Subject: Wooden toboggan for our winter catalogue

Hello,

We sell outdoor goods to families by mail, and want a wooden toboggan with a curled front and no runners. We expect to sell 3,000 a year.

Up to three people sit on it in line, 200 kg in all. It must stay on top of soft snow, so please keep the mean pressure under the full load below 4 kPa. People also kneel on it: any spot on the riding deck should take 300 N from one knee over a hollow in the snow. Every rider needs something to hold on both sides, good for a 200 N pull. Nothing may stick out underneath and drag.

Parents pull it back uphill, sometimes with everyone still aboard, so it must stand being towed fully loaded up a 10 degree slope. The curl must keep its shape through that, and from one winter to the next.

It will be listed as our six-foot size, 1,829 mm overall within 15 mm. Our warehouse bays are 400 mm wide and 200 mm high, and each sled slides in lengthways, ready for use. One adult has to carry it, so no more than 6 kg.

It lives outdoors in the wet, from -30 °C on the hill to 40 °C in a summer shed, and will often be put away damp.

The maker is a small woodworking factory. It assembles by hand in jigs, and has no press for large parts.

Please send us a design we can build samples from.

Regards,
Purchasing, winter sports

## Design

## What the riders and the hill ask

- **Riders.** 200 kg is 1,960 N. I rate the deck for 227 kg, or 2,230 N, with snow under it.
- **Kneeling.** 300 N lands on one spot between supports. I also take one 800 N adult on a single cross member over a hollow.
- **Towing.** Up 10 degrees, 200 kg needs 1,960 × (sin 10° + 0.12 × cos 10°) = about 570 N. I design for 660 N, or 330 N at each of two tow points.
- **Moisture.** Hard maple swells about 0.33 % across flat-sawn grain for each point of moisture. I allow for seven points.

## A deck that can swell

| Choice | Option | Result |
|---|---|---|
| Deck | One 363 mm board | Swells 363 × 0.0033 × 7 = 8.4 mm against its crossbars, and buckles |
| | Glued veneers, formed in one piece | Needs a wide press, which the maker lacks |
| | **Seven 50.8 mm slats** | Each swells 1.2 mm, into a 1.2 mm gap |
| Curl | Left free | Opens about 48 mm under tow |
| | Rigid struts | Cannot slacken, so a knock on the hood goes into their fixings |
| | **Two short chains** | Hold the curl down, and go slack when it is pushed |

The slats lie flat for 1,739 mm. Their area is 1.739 × 0.356 = 0.62 m², so 200 kg presses on the snow at 3.2 kPa.

## Slat thickness and crossbar spacing

A slat 6.35 mm thick, loaded with 300 N halfway between bars 232 mm apart, sees 300 × 232 / 4 / 341 mm³ = 51 MPa. Wet maple breaks at about 65 MPa on average. A 5 mm slat would reach 82 MPa, and bars 348 mm apart would give 77 MPa. So eight bars tie the deck: the front one, then seven at 232 mm pitch. The front bay is 201 mm. These sums take each bay alone; as the slats run on over the bars, the worst bay sees nearer 300 × 232 × 0.2 / 341 mm³ = 41 MPa.

The bars are 28.5 × 20 mm. With 800 N in the middle, held up only at the edge slats 312 mm apart, a bar sees 800 × 312 / 4 / 1,700 mm³ = 37 MPa at its pilot hole, to be tested on samples. A 16 mm bar would see 57 MPa, a thin margin below wet maple's 65 MPa, and a 12 mm bar would pass 90 MPa.

The bars lie on top and the screws come from below, with their heads sunk 0.2 mm. A 19 mm screw enters the bar by 12.85 mm, and its 13.5 mm pilot leaves 6.5 mm of wood on top.

## Something to hold

A 5 mm polypropylene rope runs along each side through notches 9 × 6.35 mm under the bars. The slat closes each notch into a tunnel. This gives seven hand-holds a side. The rope is spliced round the front bar and knotted behind the last one.

The rope lies over the middle of the edge slat, where a single screw would go. The edge slats therefore have two screws in each of these bars, 12.7 mm each side of the rope. A 250 N pull bends the 13.65 mm of wood over the notch at 250 × 25.4 / 4 / 885 mm³ = 1.8 MPa.

## A curl under a 200 mm shelf

Wood bends comfortably at an inside radius of 15 thicknesses. Here that is 95 mm, which makes a hood 203 mm high: too tall for the bay. The bend has to be tighter, and needs a steel backing strap to keep the outer face from tearing.

I take an outside radius of 90 mm. The hood is then 180 mm high, which leaves 20 mm for scatter in the bend. The curl turns 207 degrees and ends in 71 mm of straight tip.

A nose bar 16 mm high inside the bend keeps the seven slats flush. At the tips, two cap strips clamp the slats between them with four rivets and two ring bolts. Three pins hold the centre and inner slats, which have no fastener near their middle.

## Chains that stay taut

I estimate that the seven slats together make a spring of about 13 N/mm along the chains, to be checked on samples. They leave the form 5 degrees too open, and the chains hold the hood about 12 mm down: 12 × 13 / 2 = about 78 N each. This keeps them taut when the bend varies or opens in the damp.

Towing adds an estimated 0.94 × 330 N, so each chain carries about 390 N. Over the two legs of a 2.5 mm link that is 40 MPa in plain tension. The link ends bend as well, so the supplier must confirm a rated load of at least 390 N before release. A bent steel lug under each ring bolt leads the pull into line with the chain. The link lies 2.5 mm off the lug's middle, so at the rivet's hole the lug sees 390 × 2.5 / 12.3 mm³ + 390 / 29.5 mm² = about 92 MPa, against a yield of 235 MPa. At the bottom, an M4 screw passes through the last link into a cross dowel in the front bar, so the thread is in steel and not in wet wood. The next link hangs about 5 mm below the top of that bar, so a half-round bite in the bar's back edge, 16 mm across and 6 mm deep, clears it. There the 800 N on a bar brings 400 × 25 / 660 mm³ = 15 MPa, even with the bite and the dowel pocket taken right through.

The tow rope is spliced to two 24 mm rings of 3.5 mm wire. At 330 N a ring sees 0.318 × 330 × 10.25 / 4.21 mm³ = 255 MPa, against a yield of 355 MPa.

## Materials and making

| Piece | Material | Process | What it asks of the shape |
|---|---|---|---|
| 7 slats | Hard maple | Planed, steam-bent with a strap, drilled, varnished; three stained dark first | One section, one bend; drilled after bending |
| 7 crossbars | Hard maple | Sawn from planed strip, routed, drilled, varnished | Straight notches, blind pilots |
| Front bar | Hard maple | As the crossbars, then cross-drilled in a jig | Flat-bottomed dowel pockets, routed from below; a half-round bite for each chain, routed from above |
| Nose bar | Hard maple | Sawn from planed strip, routed, drilled, varnished | Back crowned to the curl |
| 2 cap strips | Hard maple | Sawn from moulded strip, jig-drilled, varnished | Both alike |
| 2 chain lugs | S235 steel | Pierced and blanked in one die, bent, tumbled, zinc-plated | Holes two thicknesses from edges and bend |

At 21,000 slats a year, one bending shape for all seven matters most: only the holes differ. The 6,000 lugs a year justify a small die.

**Bought:** 79 countersunk screws 4.2 × 19, rivets, pins, washers, M5 ring bolts with their rings welded in, lock nuts, eight-link chains, M4 screws, cross dowels and cord.

## Order of assembly

1. Lay the slats in a jig with their curls in line, and screw the nose bar in from outside.
2. At the bench, rivet each chain to its lug, then bolt the chains to the front bar with thread lock.
3. Screw on the front bar, then the seven crossbars, from below.
4. Place the lower cap strip, the pins and the upper strip, and rivet.
5. Fit the ring bolts, clamp the hood down, hang the lugs on the bolts and tighten the lock nuts.
6. Thread, splice and knot the side ropes. Splice on the tow rope last.

## Check against the brief

| Target | Verdict |
|---|---|
| 3,000 a year, hand assembly, no large press | No large press needed: forms, jigs and one small die. The rate isn't shown yet: the number of forms must be worked out from the time each slat spends on one |
| 200 kg on snow, below 4 kPa | Met: 3.2 kPa |
| Three people in line | To be tried on samples: 1,739 - 127 = 1,612 mm of deck behind the front bar, or 537 mm each |
| 300 N from a knee | To be tested: 51 MPa in the slats with each bay taken alone, or about 41 MPa as they run on over the bars, is below wet maple's average strength, but leaves little for weak pieces; if those break, the slats must be thicker. At a slat's edge beside a bar, one screw takes about 600 N, and its hold in wet wood is to be tested too |
| Hand-holds, 200 N | Met in the bars at 250 N. The rope's knot and splice are to be tested, and so is lifting it off the deck with gloves on |
| Nothing proud underneath | Met: heads 0.2 mm below the surface |
| Towing up 10 degrees | Met in the rings and lugs at 660 N shared by both sides, but not in a ring that takes it all; the chains await their rated load, and the hold of the front bar's deck screws and chain screws in wet wood is to be tested |
| Curl keeps its shape | To be tested over wet and dry seasons |
| 1,829 mm long, within 15 mm | Met: 1,739 + 90 = 1,829 mm |
| 400 × 200 mm bay | Met: 363 × 180 mm |
| 6 kg | Met: about 5 kg, of which 3.4 kg is slats |
| Wet, -30 to 40 °C | Seams take seven points of moisture, and the steel is plated; a soaked deck, cold rope and the life of varnish and plating are to be tested. If soaked slats bind, their gaps must be wider |

**Weak spots**

- Only 100 mm is open between cap and front bar, so an adult's boot does not go right into the curl.
- The inside radius is 13 thicknesses, so bending depends on the strap.
- If one ring takes the whole 660 N, the same sum gives 510 MPa, so it begins to yield. This stays open: the rings need thicker wire, and their bolts a wider eye, before release.
- The outer deck screws stand 10.3 mm from the bar ends. The notch leaves little other room.
- The inner rivets are only 4.6 mm from their slats' edges, so those tips rely on the pins too.
- The hood is not a seat. The rated load applies to the flat deck on snow.

design.py (build123d, millimetres) builds the pieces and their assembly, and ends with product, the parts list, where each made piece names the folder of its shop programs.

FILE: design.py
"""Six-foot maple toboggan: seven steam-bent slats, screwed to crossbars, with a chained hood."""
from build123d import *


# Slats. y = 0 is the axis of the curl; the tail points to +y.
LENGTH = 1829
SIDES = (-1, 1)
SLAT_W, SLAT_T, SLAT_EDGE = 50.8, 6.35, 0.5
SLAT_GAP = 1.2  # room to swell in the wet
SLAT_X = [i * (SLAT_W + SLAT_GAP) for i in range(-3, 4)]
CURL_R, CURL = 90, 207  # outside radius, degrees
CURL_PRELOAD = 5  # degrees more open as the slats leave the form: the hood's spring keeps the chains taut
TIP = 71  # straight beyond the curl
TAIL = LENGTH - CURL_R

# Crossbars and nose bar
BAR_L, BAR_W, BAR_H, BAR_EDGE = 358, 28.5, 20, 3
FRONT_BAR_Y, FIRST_BAR_Y, BAR_PITCH = 113, 314, 232
BAR_Y = [FIRST_BAR_Y + i * BAR_PITCH for i in range(7)]
NOTCH_W, NOTCH_H = 9, 6.35
ROPE_X = SLAT_X[-1]
NOSE_H = 16  # lower than the deck's bars, as nobody kneels on it
NOSE_AT = 82  # degrees round the curl
NOSE_R = CURL_R - SLAT_T  # the nose bar's back fits the curl

# Countersunk wood screws, 4.2 x 19 with a 90 degree head, through each slat into each bar
SCREW_D, SCREW_L, SCREW_HEAD, SCREW_SUNK = 4.2, 19, 8.4, 0.2
CLEAR_D, SINK_D = 4.5, SCREW_HEAD + 2 * SCREW_SUNK
PILOT_D, PILOT_DEPTH = 3, 13.5  # wider than the thread's root, so that no screw wedges a bar's end
BESIDE_NOTCH = SLAT_W / 4  # the edge slats have a screw on each side of the rope
SCREW_X = sorted([*SLAT_X[1:-1], *(side * ROPE_X + way * BESIDE_NOTCH for side in SIDES for way in SIDES)])

# Cap: a strip on each face of the slat tips, drawn together by four rivets and the two ring bolts
CAP_L, CAP_W, CAP_T, CAP_EDGE = 363, 28.5, 6.5, 2
GRIP = 2 * CAP_T + SLAT_T
RIVET_D, RIVET_HOLE, RIVET_HEAD, RIVET_DOME, RIVET_PITCH = 3, 3.3, 7, 1.5, 62.5
RIVET_X = [(i - 1.5) * RIVET_PITCH for i in range(4)]
CLINCH_D, CLINCH_H = 5, 1  # rolled over a washer
M3_WASHER, M4_WASHER = (3.2, 7, 0.5), (4.3, 9, 0.8)  # ISO 7089 bore, outside, thickness
PIN_D, PIN_L, PIN_HOLE, PIN_DEPTH = 3, 12, 3.3, 3.5  # ISO 2338, through the tip into a blind hole in each strip
PIN_X = SLAT_X[2:5]  # the three slats that have no rivet or bolt near their middle

# Ring bolts, each bought with its tow ring welded into the eye; the eye stands a little high
RING_X, RING_D, RING_WIRE = 152, 24, 3.5
BOLT_D, BOLT_L, BOLT_HOLE = 5, 30, 5.3  # M5, with a lock nut under the cap
COLLAR_D, COLLAR_T, EYE_BORE, EYE_WIRE, EYE_Z = 12, 1, 4, 3, 3.5
CAP_HOLES = [*((x, RIVET_HOLE) for x in RIVET_X), *((side * RING_X, BOLT_HOLE) for side in SIDES)]

# Under each ring bolt's nut a steel lug points down the chain, whose top link is riveted to it
LUG_W, LUG_T, LUG_CORNER = 16, 2.5, 6
LUG_FOOT, LUG_LEG = 8, 13.5  # straight from each hole to the bend
LUG_BEND, LUG_R, LUG_TURN = 42, 2.5, 12  # degrees, inside radius, degrees inboard about the bolt
LUG_RIVET, LUG_HOLE = 4, 4.2
LUG_EYE = Pos(0, LUG_FOOT, -LUG_T - LUG_R) * Rot(-LUG_BEND, 0, 0) * Pos(0, LUG_LEG, LUG_R)  # the rivet's hole, on the leg's underside

# Hood chains
LINK_WIRE, LINK_W, LINK_PITCH, LINKS = 2.5, 10, 14, 8
LUG_GRIP = LUG_T + LINK_WIRE + M4_WASHER[2]
ANCHOR_D, ANCHOR_L, ANCHOR_DEPTH = 4, 25, 23  # an M4 hexagon screw of grade 8.8, through the last link and the front bar's back
ANCHOR_X, ANCHOR_Z, ANCHOR_LEAN = 131, 6, 10  # the link leans so many degrees toward the ring bolt
BITE_D, BITE_H = 16, 6  # half-round, in the front bar's top back edge, where the next link hangs below its top
DOWEL_D, DOWEL_L, DOWEL_HOLE, DOWEL_DEPTH = 8, 12, 8.3, 12.5  # its nut is a cross dowel, in a flat-bottomed pocket routed from below
ANCHORS = {side: Pos(side * ANCHOR_X, BAR_W / 2, ANCHOR_Z) * Rot(-90, 0, 0) for side in SIDES}
DOWELS = [Pos(side * ANCHOR_X, 0, 0) * Rot(180, 0, 0) for side in SIDES]

# Ropes
ROPE_D, ROPE_BEND, KNOT_D = 5, 3.8, 12
THROAT, SPLICE_L, SPLICE_D = 18, 45, 8  # the visible part of the eye splice behind the front bar
TOW_EYE_AT = (-85, 5)  # degrees from the top of each ring
TOW_EYE_R, BIGHT_R = 7, 12  # the slack tow rope's middle line in its spliced eyes and at the hank's ends, all true arcs


def bight(x, y, z, aim, way):
    """Half a turn of the hank about a point: its crown lies aim degrees from +x, and way 1 turns left."""
    return [tuple((Pos(x, y, z) * Rot(0, 0, aim + way * angle) * Pos(BIGHT_R, 0, 0)).position) for angle in range(-90, 91, 45)]


TOW_ROPE = [  # from the left ring over the first crossbar, hanked on the deck, and back to the right ring
    (-170, 122, 137), (-172, 152, 88), (-140, 219, 48), (-112, 278, 34), (-93, 315, 31), (-88, 340, 25), (-63, 358, 12), (-30, 365, 9), (26, 372, 9), (76, 375, 9),
    *bight(109, 382, 9, 0, 1), (70, 386, 9), (20, 378, 9), (-30, 374, 9), (-62, 385, 9),
    *bight(-95, 404, 9, 170, -1), (-55, 402, 9), (0, 413, 9), (45, 414, 9), (82, 407, 11), (104, 421, 18),
    *bight(126, 422, 22, 30, -1), (112, 402, 16), (75, 392, 11), (20, 384, 9), (-30, 380, 9), (-62, 387, 13),
    *bight(-92, 403, 14, 170, -1), (-52, 399, 14), (0, 406, 10), (45, 407, 10), (82, 408, 13),
    *bight(114, 408, 10, 15, -1), (75, 386, 15), (20, 386, 14), (-30, 386, 11), (-62, 386, 18),
    *bight(-89, 400, 19, 170, -1), (-66, 404, 19), (-50, 388, 18), (-36, 371, 16), (-24, 367, 16), (-12, 373, 16),
    (8, 394, 14), (45, 400, 14), (76, 394, 20), (88, 372, 23), (86, 335, 30), (89, 295, 30), (107, 252, 36), (128, 205, 70), (144, 162, 118), (150, 135, 148)]


def on_slat(angle, along=0, x=0):
    """A place on the slats' outer face, so far round the curl and on toward the tip; z points out of the wood."""
    return Pos(x, 0, CURL_R) * Rot(180 - angle, 0, 0) * Pos(0, along, CURL_R)


def on_cap(x=0, up=0):
    """A place on the cap's line of rivets, so far above the slats."""
    return on_slat(CURL, TIP - CAP_W / 2, x) * Pos(0, 0, up)


def screw_places(x=None):
    """Where the slats, or only the one at x, are screwed: to the nose bar, then to each crossbar."""
    places = [*(on_slat(NOSE_AT, 0, at) for at in SLAT_X), *(on_slat(0, -y, at) for y in [FRONT_BAR_Y, *BAR_Y] for at in SCREW_X)]
    return [at for at in places if x is None or abs(at.position.X - x) < SLAT_W / 2]


def cap_holes(x):
    """The holes for rivet, ring bolt and pin in the tip of the slat at x."""
    return [(on_cap(at), d) for at, d in [*CAP_HOLES, *((at, PIN_HOLE) for at in PIN_X)] if abs(at - x) < SLAT_W / 2]


def ring_place(side):
    """The middle of a ring bolt's eye."""
    return on_cap(side * RING_X, CAP_T + EYE_Z)


def lug_place(side):
    """Where a ring bolt comes out under the cap; y points along the lug."""
    return on_cap(side * RING_X, CAP_T - GRIP) * Rot(0, 0, side * LUG_TURN)


def on_lug(side, up=0):
    """A place on the axis of a lug's rivet, so far above the leg's underside; y points down the chain."""
    return lug_place(side) * LUG_EYE * Pos(0, 0, up)


def on_anchor(side, out=0):
    """A place on the axis of a chain's screw, so far behind the front bar; y points down."""
    return Pos(0, FRONT_BAR_Y, SLAT_T) * ANCHORS[side] * Pos(0, 0, out)


def wire_along(path, d):
    """Adds round wire or rope along a path."""
    sweep(Plane(path @ 0, z_dir=path % 0) * Face(Wire.make_circle(d / 2)), path)


def make_slat(x):
    """All seven are bent alike; only the holes differ with the slat's place x across the deck."""
    with BuildPart() as slat:
        with BuildLine() as path:
            bottom, nose, top, tip = ((on_slat(*at) * Pos(0, 0, -SLAT_T / 2)).position for at in [(0,), (90,), (CURL,), (CURL, TIP)])
            Line((0, TAIL, SLAT_T / 2), bottom)
            ThreePointArc(bottom, nose, top)
            Line(top, tip)
        with BuildSketch(Plane.XZ.offset(-TAIL)), Locations((0, SLAT_T / 2)):
            RectangleRounded(SLAT_W, SLAT_T, SLAT_EDGE)
        sweep(path=path.line)
        with Locations(*(Pos(-x, 0, 0) * at for at in screw_places(x))):
            CounterSinkHole(CLEAR_D / 2, SINK_D / 2, SLAT_T + 1, 90)
        for at, d in cap_holes(x):
            with Locations(Pos(-x, 0, 0) * at):
                Hole(d / 2, SLAT_T + 1)
    return slat.part


def make_crossbar():
    with BuildPart() as bar:
        with BuildSketch(Plane.YZ) as section:
            Rectangle(BAR_W, BAR_H, align=(Align.CENTER, Align.MIN))
            fillet(section.vertices().group_by(Axis.Y)[-1], BAR_EDGE)
        extrude(amount=BAR_L / 2, both=True)
        with Locations(*((side * ROPE_X, 0, NOTCH_H / 2) for side in SIDES)):
            Box(NOTCH_W, BAR_W, NOTCH_H, mode=Mode.SUBTRACT)
        with Locations(*(Pos(x, 0, 0) * Rot(180, 0, 0) for x in SCREW_X)):
            Hole(PILOT_D / 2, PILOT_DEPTH)
    return bar.part


def make_front_bar():
    """A crossbar, cross-drilled for the chains' screws and their dowels, with a bite to clear each chain."""
    with BuildPart() as bar:
        add(make_crossbar())
        with Locations(*DOWELS):
            Hole(DOWEL_HOLE / 2, DOWEL_DEPTH)
        with Locations(*ANCHORS.values()):
            Hole(CLEAR_D / 2, ANCHOR_DEPTH)
        with Locations(*((side * ANCHOR_X, BAR_W / 2, BAR_H) for side in SIDES)):
            Hole(BITE_D / 2, BITE_H)
    return bar.part


def make_nose_bar():
    """The crown of its back is at z = 0."""
    with BuildPart() as bar:
        with BuildSketch(Plane.YZ) as section:
            Rectangle(BAR_W, NOSE_H, align=(Align.CENTER, Align.MAX))
            fillet(section.vertices().group_by(Axis.Y)[0], BAR_EDGE)
            with Locations((0, -NOSE_R)):
                Circle(NOSE_R, mode=Mode.INTERSECT)
        extrude(amount=BAR_L / 2, both=True)
        with Locations(*((x, 0, 0) for x in SLAT_X)):
            Hole(PILOT_D / 2, PILOT_DEPTH)
    return bar.part


def make_cap_strip():
    """Its face toward the slats is at z = 0."""
    with BuildPart() as strip:
        with BuildSketch(Plane.YZ), Locations((0, CAP_T / 2)):
            RectangleRounded(CAP_W, CAP_T, CAP_EDGE)
        extrude(amount=CAP_L / 2, both=True)
        for x, d in CAP_HOLES:
            with Locations((x, 0, 0)):
                Hole(d / 2)
        with Locations(*(Pos(x, 0, 0) * Rot(180, 0, 0) for x in PIN_X)):
            Hole(PIN_HOLE / 2, PIN_DEPTH)
    return strip.part


def make_chain_lug():
    """Its face toward the cap is at z = 0, the ring bolt's hole at the origin."""
    with BuildPart() as lug:
        with BuildLine() as path:
            foot = Line((0, -LUG_W / 2, -LUG_T / 2), (0, LUG_FOOT, -LUG_T / 2))
            leg = Line(*((LUG_EYE * Pos(0, y, LUG_T / 2)).position for y in (-LUG_LEG, LUG_W / 2)))
            TangentArc(foot @ 1, leg @ 0, tangent=foot % 1)
        with BuildSketch(Plane.XZ.offset(LUG_W / 2)):
            Rectangle(LUG_W, LUG_T, align=(Align.CENTER, Align.MAX))
        sweep(path=path.line)
        corners = lug.edges().filter_by(lambda edge: abs(edge.length - LUG_T) < 0.01).group_by(Axis.Y)
        fillet(corners[0] + corners[-1], LUG_CORNER)
        Hole(BOLT_HOLE / 2)
        with Locations(LUG_EYE):
            Cylinder(LUG_HOLE / 2, 3 * LUG_T, mode=Mode.SUBTRACT)
    return lug.part


def make_screw():
    """Countersunk, with a square drive."""
    r, point, drive = SCREW_D / 2, 5, 2.8
    with BuildPart() as screw:
        with BuildSketch(Plane.XZ):
            Polygon((0, 0), (0, -SCREW_L), (0.15, -SCREW_L), (r, point - SCREW_L), (r, r - SCREW_HEAD / 2), (SCREW_HEAD / 2, 0), align=None)
        revolve(axis=Axis.Z)
        with BuildSketch():
            Rectangle(drive, drive)
        extrude(amount=-r, mode=Mode.SUBTRACT)
    return screw.part


def make_chain_screw():
    flats, head = 7, 2.8
    with BuildPart() as screw:
        with BuildSketch():
            RegularPolygon(flats / 2, 6, major_radius=False)
        extrude(amount=head)
        Cylinder(ANCHOR_D / 2, ANCHOR_L, align=(Align.CENTER, Align.CENTER, Align.MAX))
    return screw.part


def make_cross_dowel():
    """Its thread lies along z; the slot in its lower end turns it into line."""
    slot = 1.2
    with BuildPart() as dowel:
        Cylinder(DOWEL_D / 2, DOWEL_L, rotation=(90, 0, 0))
        Hole(ANCHOR_D / 2)
        with Locations((0, DOWEL_L / 2, 0)):
            Box(slot, 2 * slot, DOWEL_D, mode=Mode.SUBTRACT)
    return dowel.part


def make_lock_nut():
    flats, body, collar_d, height = 8, 4.7, 7.5, 6.2
    with BuildPart() as nut:
        with BuildSketch():
            RegularPolygon(flats / 2, 6, major_radius=False)
        extrude(amount=body)
        Cylinder(collar_d / 2, height, align=(Align.CENTER, Align.CENTER, Align.MIN))
        Hole(BOLT_D / 2)
    return nut.part


def make_pin():
    with BuildPart() as pin:
        Cylinder(PIN_D / 2, PIN_L, align=(Align.CENTER, Align.CENTER, Align.MIN))
        chamfer(pin.edges().filter_by(GeomType.CIRCLE), PIN_D / 10)
    return pin.part


def make_washer(bore, outside, thickness):
    with BuildPart() as washer:
        Cylinder(outside / 2, thickness, align=(Align.CENTER, Align.CENTER, Align.MIN))
        Hole(bore / 2)
    return washer.part


def make_rivet():
    """Semi-tubular, as set: a truss head on top, the hollow end rolled over its washer."""
    grip = GRIP + M3_WASHER[2]
    with BuildPart() as rivet:
        with BuildSketch(Plane.XZ):
            Ellipse(RIVET_HEAD / 2, RIVET_DOME)
            Rectangle(RIVET_HEAD, RIVET_DOME, align=(Align.MIN, Align.MIN), mode=Mode.INTERSECT)
            Rectangle(RIVET_D / 2, grip, align=(Align.MIN, Align.MAX))
            with Locations((CLINCH_D / 2, -grip)):
                Rectangle(RIVET_D / 2, CLINCH_H, align=(Align.MAX, Align.MAX))
        revolve(axis=Axis.Z)
        chamfer(rivet.faces().sort_by(Axis.Z)[0].edges(), CLINCH_H / 2)
    return rivet.part


def make_lug_rivet():
    """Solid, as set: a round head at each end."""
    head_d, head_h = 7, 2.4
    with BuildPart() as rivet:
        with BuildSketch(Plane.XZ):
            Ellipse(head_d / 2, head_h)
            Rectangle(head_d, head_h, align=(Align.MIN, Align.MIN), mode=Mode.INTERSECT)
            Rectangle(LUG_RIVET / 2, LUG_GRIP / 2, align=(Align.MIN, Align.MAX))
        revolve(axis=Axis.Z)
        mirror(about=Plane.XY.offset(-LUG_GRIP / 2))
    return rivet.part


def make_ring_bolt():
    """Its collar bears on the cap at z = 0."""
    with BuildPart() as bolt:
        with Locations((0, 0, EYE_Z)):
            Torus((EYE_BORE + EYE_WIRE) / 2, EYE_WIRE / 2, rotation=(0, 90, 0))
        split(bisect_by=Plane.XY)
        Cylinder(COLLAR_D / 2, COLLAR_T, align=(Align.CENTER, Align.CENTER, Align.MIN))
        Cylinder(BOLT_D / 2, BOLT_L, align=(Align.CENTER, Align.CENTER, Align.MAX))
    return bolt.part


def make_ring():
    """Stands on the origin, where the bolt's eye holds its wire."""
    r = (RING_D - RING_WIRE) / 2
    with BuildPart() as ring, Locations((0, 0, r)):
        Torus(r, RING_WIRE / 2, rotation=(90, 0, 0))
    return ring.part


def make_chain(side):
    """As it hangs, taut: flat on the lug, straight down with a quarter twist, and flat on the front bar's back."""
    with BuildPart() as link:
        with BuildSketch():
            outline = SlotOverall(LINK_PITCH + LINK_WIRE, LINK_W - LINK_WIRE, rotation=90)
        wire_along(outline.wire(), LINK_WIRE)
    top = on_lug(side, -LINK_WIRE / 2) * Pos(0, (LINK_PITCH - LUG_RIVET) / 2, 0)
    foot = on_anchor(side, LINK_WIRE / 2) * Rot(0, 0, side * ANCHOR_LEAN) * Pos(0, (ANCHOR_D - LINK_PITCH) / 2, 0)
    twist = 90 - 90 / (LINKS - 1)
    return Compound([foot * link.part, *(top * Pos(0, i * LINK_PITCH, 0) * Rot(0, side * i * twist, 0) * link.part for i in range(LINKS - 1))])


def make_side_rope():
    """Lies on the deck at z = 0: knotted behind the tail bar, spliced round the front bar."""
    r = ROPE_D / 2
    front, back, top = FRONT_BAR_Y - BAR_W / 2 - r, FRONT_BAR_Y + BAR_W / 2 + r, BAR_H + r
    knot = Vector(0, BAR_Y[-1] + (BAR_W + KNOT_D) / 2, KNOT_D / 2)
    notch = Vector(0, FIRST_BAR_Y - BAR_W / 2, r)
    throat = Vector(0, back + THROAT, BAR_H - r)
    splice = Plane(throat, z_dir=notch - throat).offset(-ROPE_D)
    with BuildPart() as rope:
        with BuildLine() as eye:
            FilletPolyline(throat, (0, back, top), (0, front, top), (0, front, r), (0, back, r), radius=ROPE_BEND, close=True)
        wire_along(eye.wire(), ROPE_D)
        with Locations(splice):
            Cone(SPLICE_D / 2, r + 0.2, SPLICE_L, align=(Align.CENTER, Align.CENTER, Align.MIN))
        with BuildLine() as run:
            FilletPolyline(splice.offset(SPLICE_L / 2).origin, notch, (0, knot.Y, r), radius=BAR_PITCH)
        wire_along(run.wire(), ROPE_D)
        with Locations(knot):
            Sphere(KNOT_D / 2)
    return rope.part


if __name__ == "__main__":
    crossbar, strip, screw, rivet, pin = make_crossbar(), make_cap_strip(), make_screw(), make_rivet(), make_pin()
    ring_bolt, ring, nut, lug, lug_rivet = make_ring_bolt(), make_ring(), make_lock_nut(), make_chain_lug(), make_lug_rivet()
    chain_screw, dowel, rope = make_chain_screw(), make_cross_dowel(), make_side_rope()
    rivet_washer, chain_washer = make_washer(*M3_WASHER), make_washer(*M4_WASHER)
    slats = [Pos(x, 0, 0) * make_slat(x) for x in SLAT_X]
    sunk, over, on_link = Pos(0, 0, -SCREW_SUNK), Rot(180, 0, 0), LINK_WIRE + M4_WASHER[2]
    assembly = Compound(children=[
        slats[0],  # Left edge slat-1
        slats[1],  # Left outer slat-1
        slats[2],  # Left inner slat-1
        slats[3],  # Centre slat-1
        slats[4],  # Right inner slat-1
        slats[5],  # Right outer slat-1
        slats[6],  # Right edge slat-1
        Pos(0, FRONT_BAR_Y, SLAT_T) * make_front_bar(),  # Front bar-1
        *[Pos(0, y, SLAT_T) * crossbar for y in BAR_Y],  # Crossbar
        on_slat(NOSE_AT) * Pos(0, 0, -SLAT_T) * make_nose_bar(),  # Nose bar-1
        *[at * strip for at in (on_cap(), on_cap(0, -SLAT_T) * over)],  # Cap strip
        *[at * sunk * screw for at in screw_places()],  # Screw
        *[on_cap(x, -(SLAT_T + PIN_L) / 2) * pin for x in PIN_X],  # Tip pin
        *[on_cap(x, CAP_T) * rivet for x in RIVET_X],  # Rivet
        *[on_cap(x, CAP_T - GRIP - M3_WASHER[2]) * rivet_washer for x in RIVET_X],  # Rivet washer
        *[on_cap(side * RING_X, CAP_T) * ring_bolt for side in SIDES],  # Ring bolt
        *[ring_place(side) * ring for side in SIDES],  # Ring
        *[lug_place(side) * Pos(0, 0, -LUG_T) * over * nut for side in SIDES],  # Lock nut
        *[lug_place(side) * lug for side in SIDES],  # Chain lug
        *[on_lug(side, LUG_T) * lug_rivet for side in SIDES],  # Lug rivet
        make_chain(-1),  # Left chain-1
        make_chain(1),  # Right chain-1
        *[at * chain_washer for side in SIDES for at in (on_lug(side, -on_link), on_anchor(side, LINK_WIRE))],  # Chain washer
        *[on_anchor(side, on_link) * chain_screw for side in SIDES],  # Chain screw
        *[on_anchor(side, -BAR_W / 2) * dowel for side in SIDES],  # Cross dowel
        *[Pos(side * ROPE_X, 0, SLAT_T) * rope for side in SIDES],  # Side rope
    ])

    SLATS = ["Left edge slat", "Left outer slat", "Left inner slat", "Centre slat", "Right inner slat", "Right outer slat", "Right edge slat"]
    RINGS, CHAINS = ["left ring", "right ring"], ["Left chain", "Right chain"]
    YELLOW, STAINED = "#f2cf35 plastic", "#2c2422 paint"

    def tow_eye(i):
        """The tow rope's spliced eye round the wire of a ring, starting from the end that is tucked in."""
        r, wrap = (RING_D - RING_WIRE) / 2, (RING_WIRE + ROPE_D) / 2
        wire = ring_place(SIDES[i]) * Pos(0, 0, r) * Rot(0, TOW_EYE_AT[i], 0) * Pos(0, 0, r)
        middle = wire * Pos(0, TOW_EYE_R - wrap, 0)  # the eye's crown bears on the wire
        turn = [[RINGS[i], list((middle * Rot(angle, 0, 0) * Pos(0, 0, TOW_EYE_R)).position)] for angle in range(-20, 201, 55)]
        return [["sled", TOW_ROPE[-i]], *turn]

    def copies(name, first, last):
        return [f"{name}-{i}" for i in range(first, last + 1)]

    def stay(i):
        """A chain is riveted to its lug on the bench."""
        normal = Plane(on_lug(SIDES[i])).z_dir
        puts = [(f"{CHAINS[i]}-1", -normal), (f"Chain washer-{2 * i + 1}", -normal), (f"Lug rivet-{i + 1}", normal)]
        return {"group": f"stay {i + 1}", "steps": [{"put": [f"Chain lug-{i + 1}"]}, *({"put": [name], "from": list(way), "travel": 15} for name, way in puts)]}

    up_cap = list(Plane(on_cap()).z_dir)
    under_cap = [-c for c in up_cap]
    off_tip = list(Plane(on_cap()).y_dir)

    ring_bolt_unit = {"bought": f"ring bolt M{BOLT_D} x {BOLT_L} with welded ring {RING_WIRE} x {RING_D - 2 * RING_WIRE:g}", "finish": "zinc steel",
                      "material": "structural steel S355"}
    out_nose = list(Plane(on_slat(NOSE_AT)).z_dir)
    product = {
        "name": "Wooden toboggan",
        "yearly": 3000,

        "pieces": {
            **{name: {"folder": name.lower().replace(" ", "_"), "material": "maple", "finish": "maple" if i % 3 else STAINED} for i, name in enumerate(SLATS)},
            **{name: {"folder": name.lower().replace(" ", "_"), "material": "maple", "finish": "maple"} for name in ("Front bar", "Crossbar", "Nose bar", "Cap strip")},
            "Screw": {"bought": f"WOOD {SCREW_D}x{SCREW_L}"},
            "Rivet": {"bought": "semi-tubular truss head rivet 3 x 22", "material": "cold-heading steel C10C", "finish": "zinc steel", "set": True},
            "Rivet washer": {"bought": "ISO7089 M3"},
            "Tip pin": {"bought": f"ISO2338 {PIN_D}x{PIN_L}", "finish": "zinc steel"},
            "Ring bolt": {**ring_bolt_unit, "threads": [{"male": True, "d": BOLT_D, "pitch": 0.8, "from": [0, 0, -BOLT_L / 2], "to": [0, 0, -BOLT_L]}]},
            "Ring": ring_bolt_unit,
            "Lock nut": {"bought": f"ISO10511 M{BOLT_D}"},
            "Chain lug": {"folder": "chain_lug", "material": "mild steel S235", "finish": "zinc steel"},
            "Lug rivet": {"bought": f"RIVET {LUG_RIVET}x{LUG_GRIP:g}", "finish": "zinc steel"},
            **{name: {"bought": f"chain DIN 5685 {LINK_WIRE} x {LINK_PITCH}, {LINKS} welded links", "material": "mild steel S235", "finish": "zinc steel"} for name in CHAINS},
            "Chain washer": {"bought": "ISO7089 M4"},
            "Chain screw": {"bought": f"ISO4017 M{ANCHOR_D}x{ANCHOR_L}"},
            "Cross dowel": {"bought": f"cross dowel M{ANCHOR_D}, {DOWEL_D} x {DOWEL_L}", "material": "free-cutting steel 11SMnPb30", "finish": "zinc steel",
                            "threads": [{"male": False, "d": ANCHOR_D, "pitch": 0.7, "from": [0, 0, DOWEL_D / 2], "to": [0, 0, -DOWEL_D / 2]}]},
            "Side rope": {"bought": "braided polypropylene cord 5 mm x 2 m", "material": "PP", "finish": YELLOW, "grams": 22},
        },
        "bodies": {"sled": [], "left ring": ["Ring-1"], "right ring": ["Ring-2"]},
        "joins": [*([f"Side rope-{i}", "Front bar-1", "tie"] for i in (1, 2)),  # an eye splice
                  *([f"Rivet-{i}", f"Rivet washer-{i}", "stake"] for i in range(1, 5))],
        # The rings fall flat either way, forward to tow; they can also turn and slip round in their eyes
        "joints": [{"name": name, "type": "hinge", "on": "sled", "moves": name, "at": list(ring_place(side).position), "axis": [1, 0, 0], "range": [-90, 90], "slack": True} for side, name in zip(SIDES, RINGS)],
        "cables": [{"d": ROPE_D, "finish": YELLOW, "through": [*tow_eye(0), *(["sled", p] for p in TOW_ROPE), *tow_eye(1)[::-1]]}],
        "order": [
            *({"put": [f"{name}-1"], "from": [1, 0, 0], "travel": 60} for name in SLATS),
            {"put": ["Nose bar-1"], "from": [-c for c in out_nose], "travel": 40},
            {"put": copies("Screw", 1, 7), "from": out_nose, "travel": 30},
            stay(0), stay(1),
            {"group": "front bar", "steps": [  # the chains are bolted on at the bench, with thread lock, before the bar goes on the deck
                {"put": ["Front bar-1"]},
                {"put": copies("Cross dowel", 1, 2), "from": [0, 0, -1], "travel": 20},
                *({"put": [f"@stay {i}"], "from": [0, 1, 0], "travel": 30} for i in (1, 2)),
                {"put": ["Chain washer-2", "Chain washer-4"], "from": [0, 1, 0], "travel": 10},
                {"put": copies("Chain screw", 1, 2), "from": [0, 1, 0], "travel": 30}]},
            {"put": ["@front bar"], "from": [1, 0, 0], "travel": 400},
            {"put": copies("Screw", 8, 16), "from": [0, 0, -1], "travel": 30},
            {"put": copies("Crossbar", 1, 7), "from": [0, 0, 1], "travel": 40},
            {"put": copies("Screw", 17, 79), "from": [0, 0, -1], "travel": 30},
            {"put": ["Cap strip-2"], "from": [-c for c in off_tip], "travel": 30},
            {"put": copies("Tip pin", 1, 3), "from": up_cap, "travel": 15},
            {"put": ["Cap strip-1"], "from": up_cap, "travel": 30},
            {"put": copies("Rivet washer", 1, 4), "from": under_cap, "travel": 10},
            {"put": copies("Rivet", 1, 4), "from": up_cap, "travel": 35},
            *({"put": [f"Ring bolt-{i}", f"Ring-{i}"], "from": up_cap, "travel": 35} for i in (1, 2)),  # the hood is clamped down until the lugs go over the bolts
            {"put": copies("Lock nut", 1, 2), "from": under_cap, "travel": 12},
            {"put": copies("Side rope", 1, 2), "in_place": "tied"},
        ],
        "show": [{"move": {name: angle for name in RINGS}, "seconds": 2} for angle in (90, -90, 0)],
        "carries": [{"on": [f"{name}-1" for name in SLATS], "newtons": 2230}],  # riders of 227 kg in all, with snow under the deck
        "spec": {"size": [LENGTH, CAP_L, None], "grams": 5000, "use": "outdoor, wet", "celsius": [-30, 40],
                 "loads": [{"on": "Ring-2", "newtons": 330, "way": [0, -2, 1]},  # half of the pull that starts the full load, or tows it up 10 degrees
                           {"on": "Crossbar-3", "newtons": 250, "way": [0, 0, 1], "at": [ROPE_X, BAR_Y[2], SLAT_T + NOTCH_H]}]},  # a rider's pull on a side rope
    }
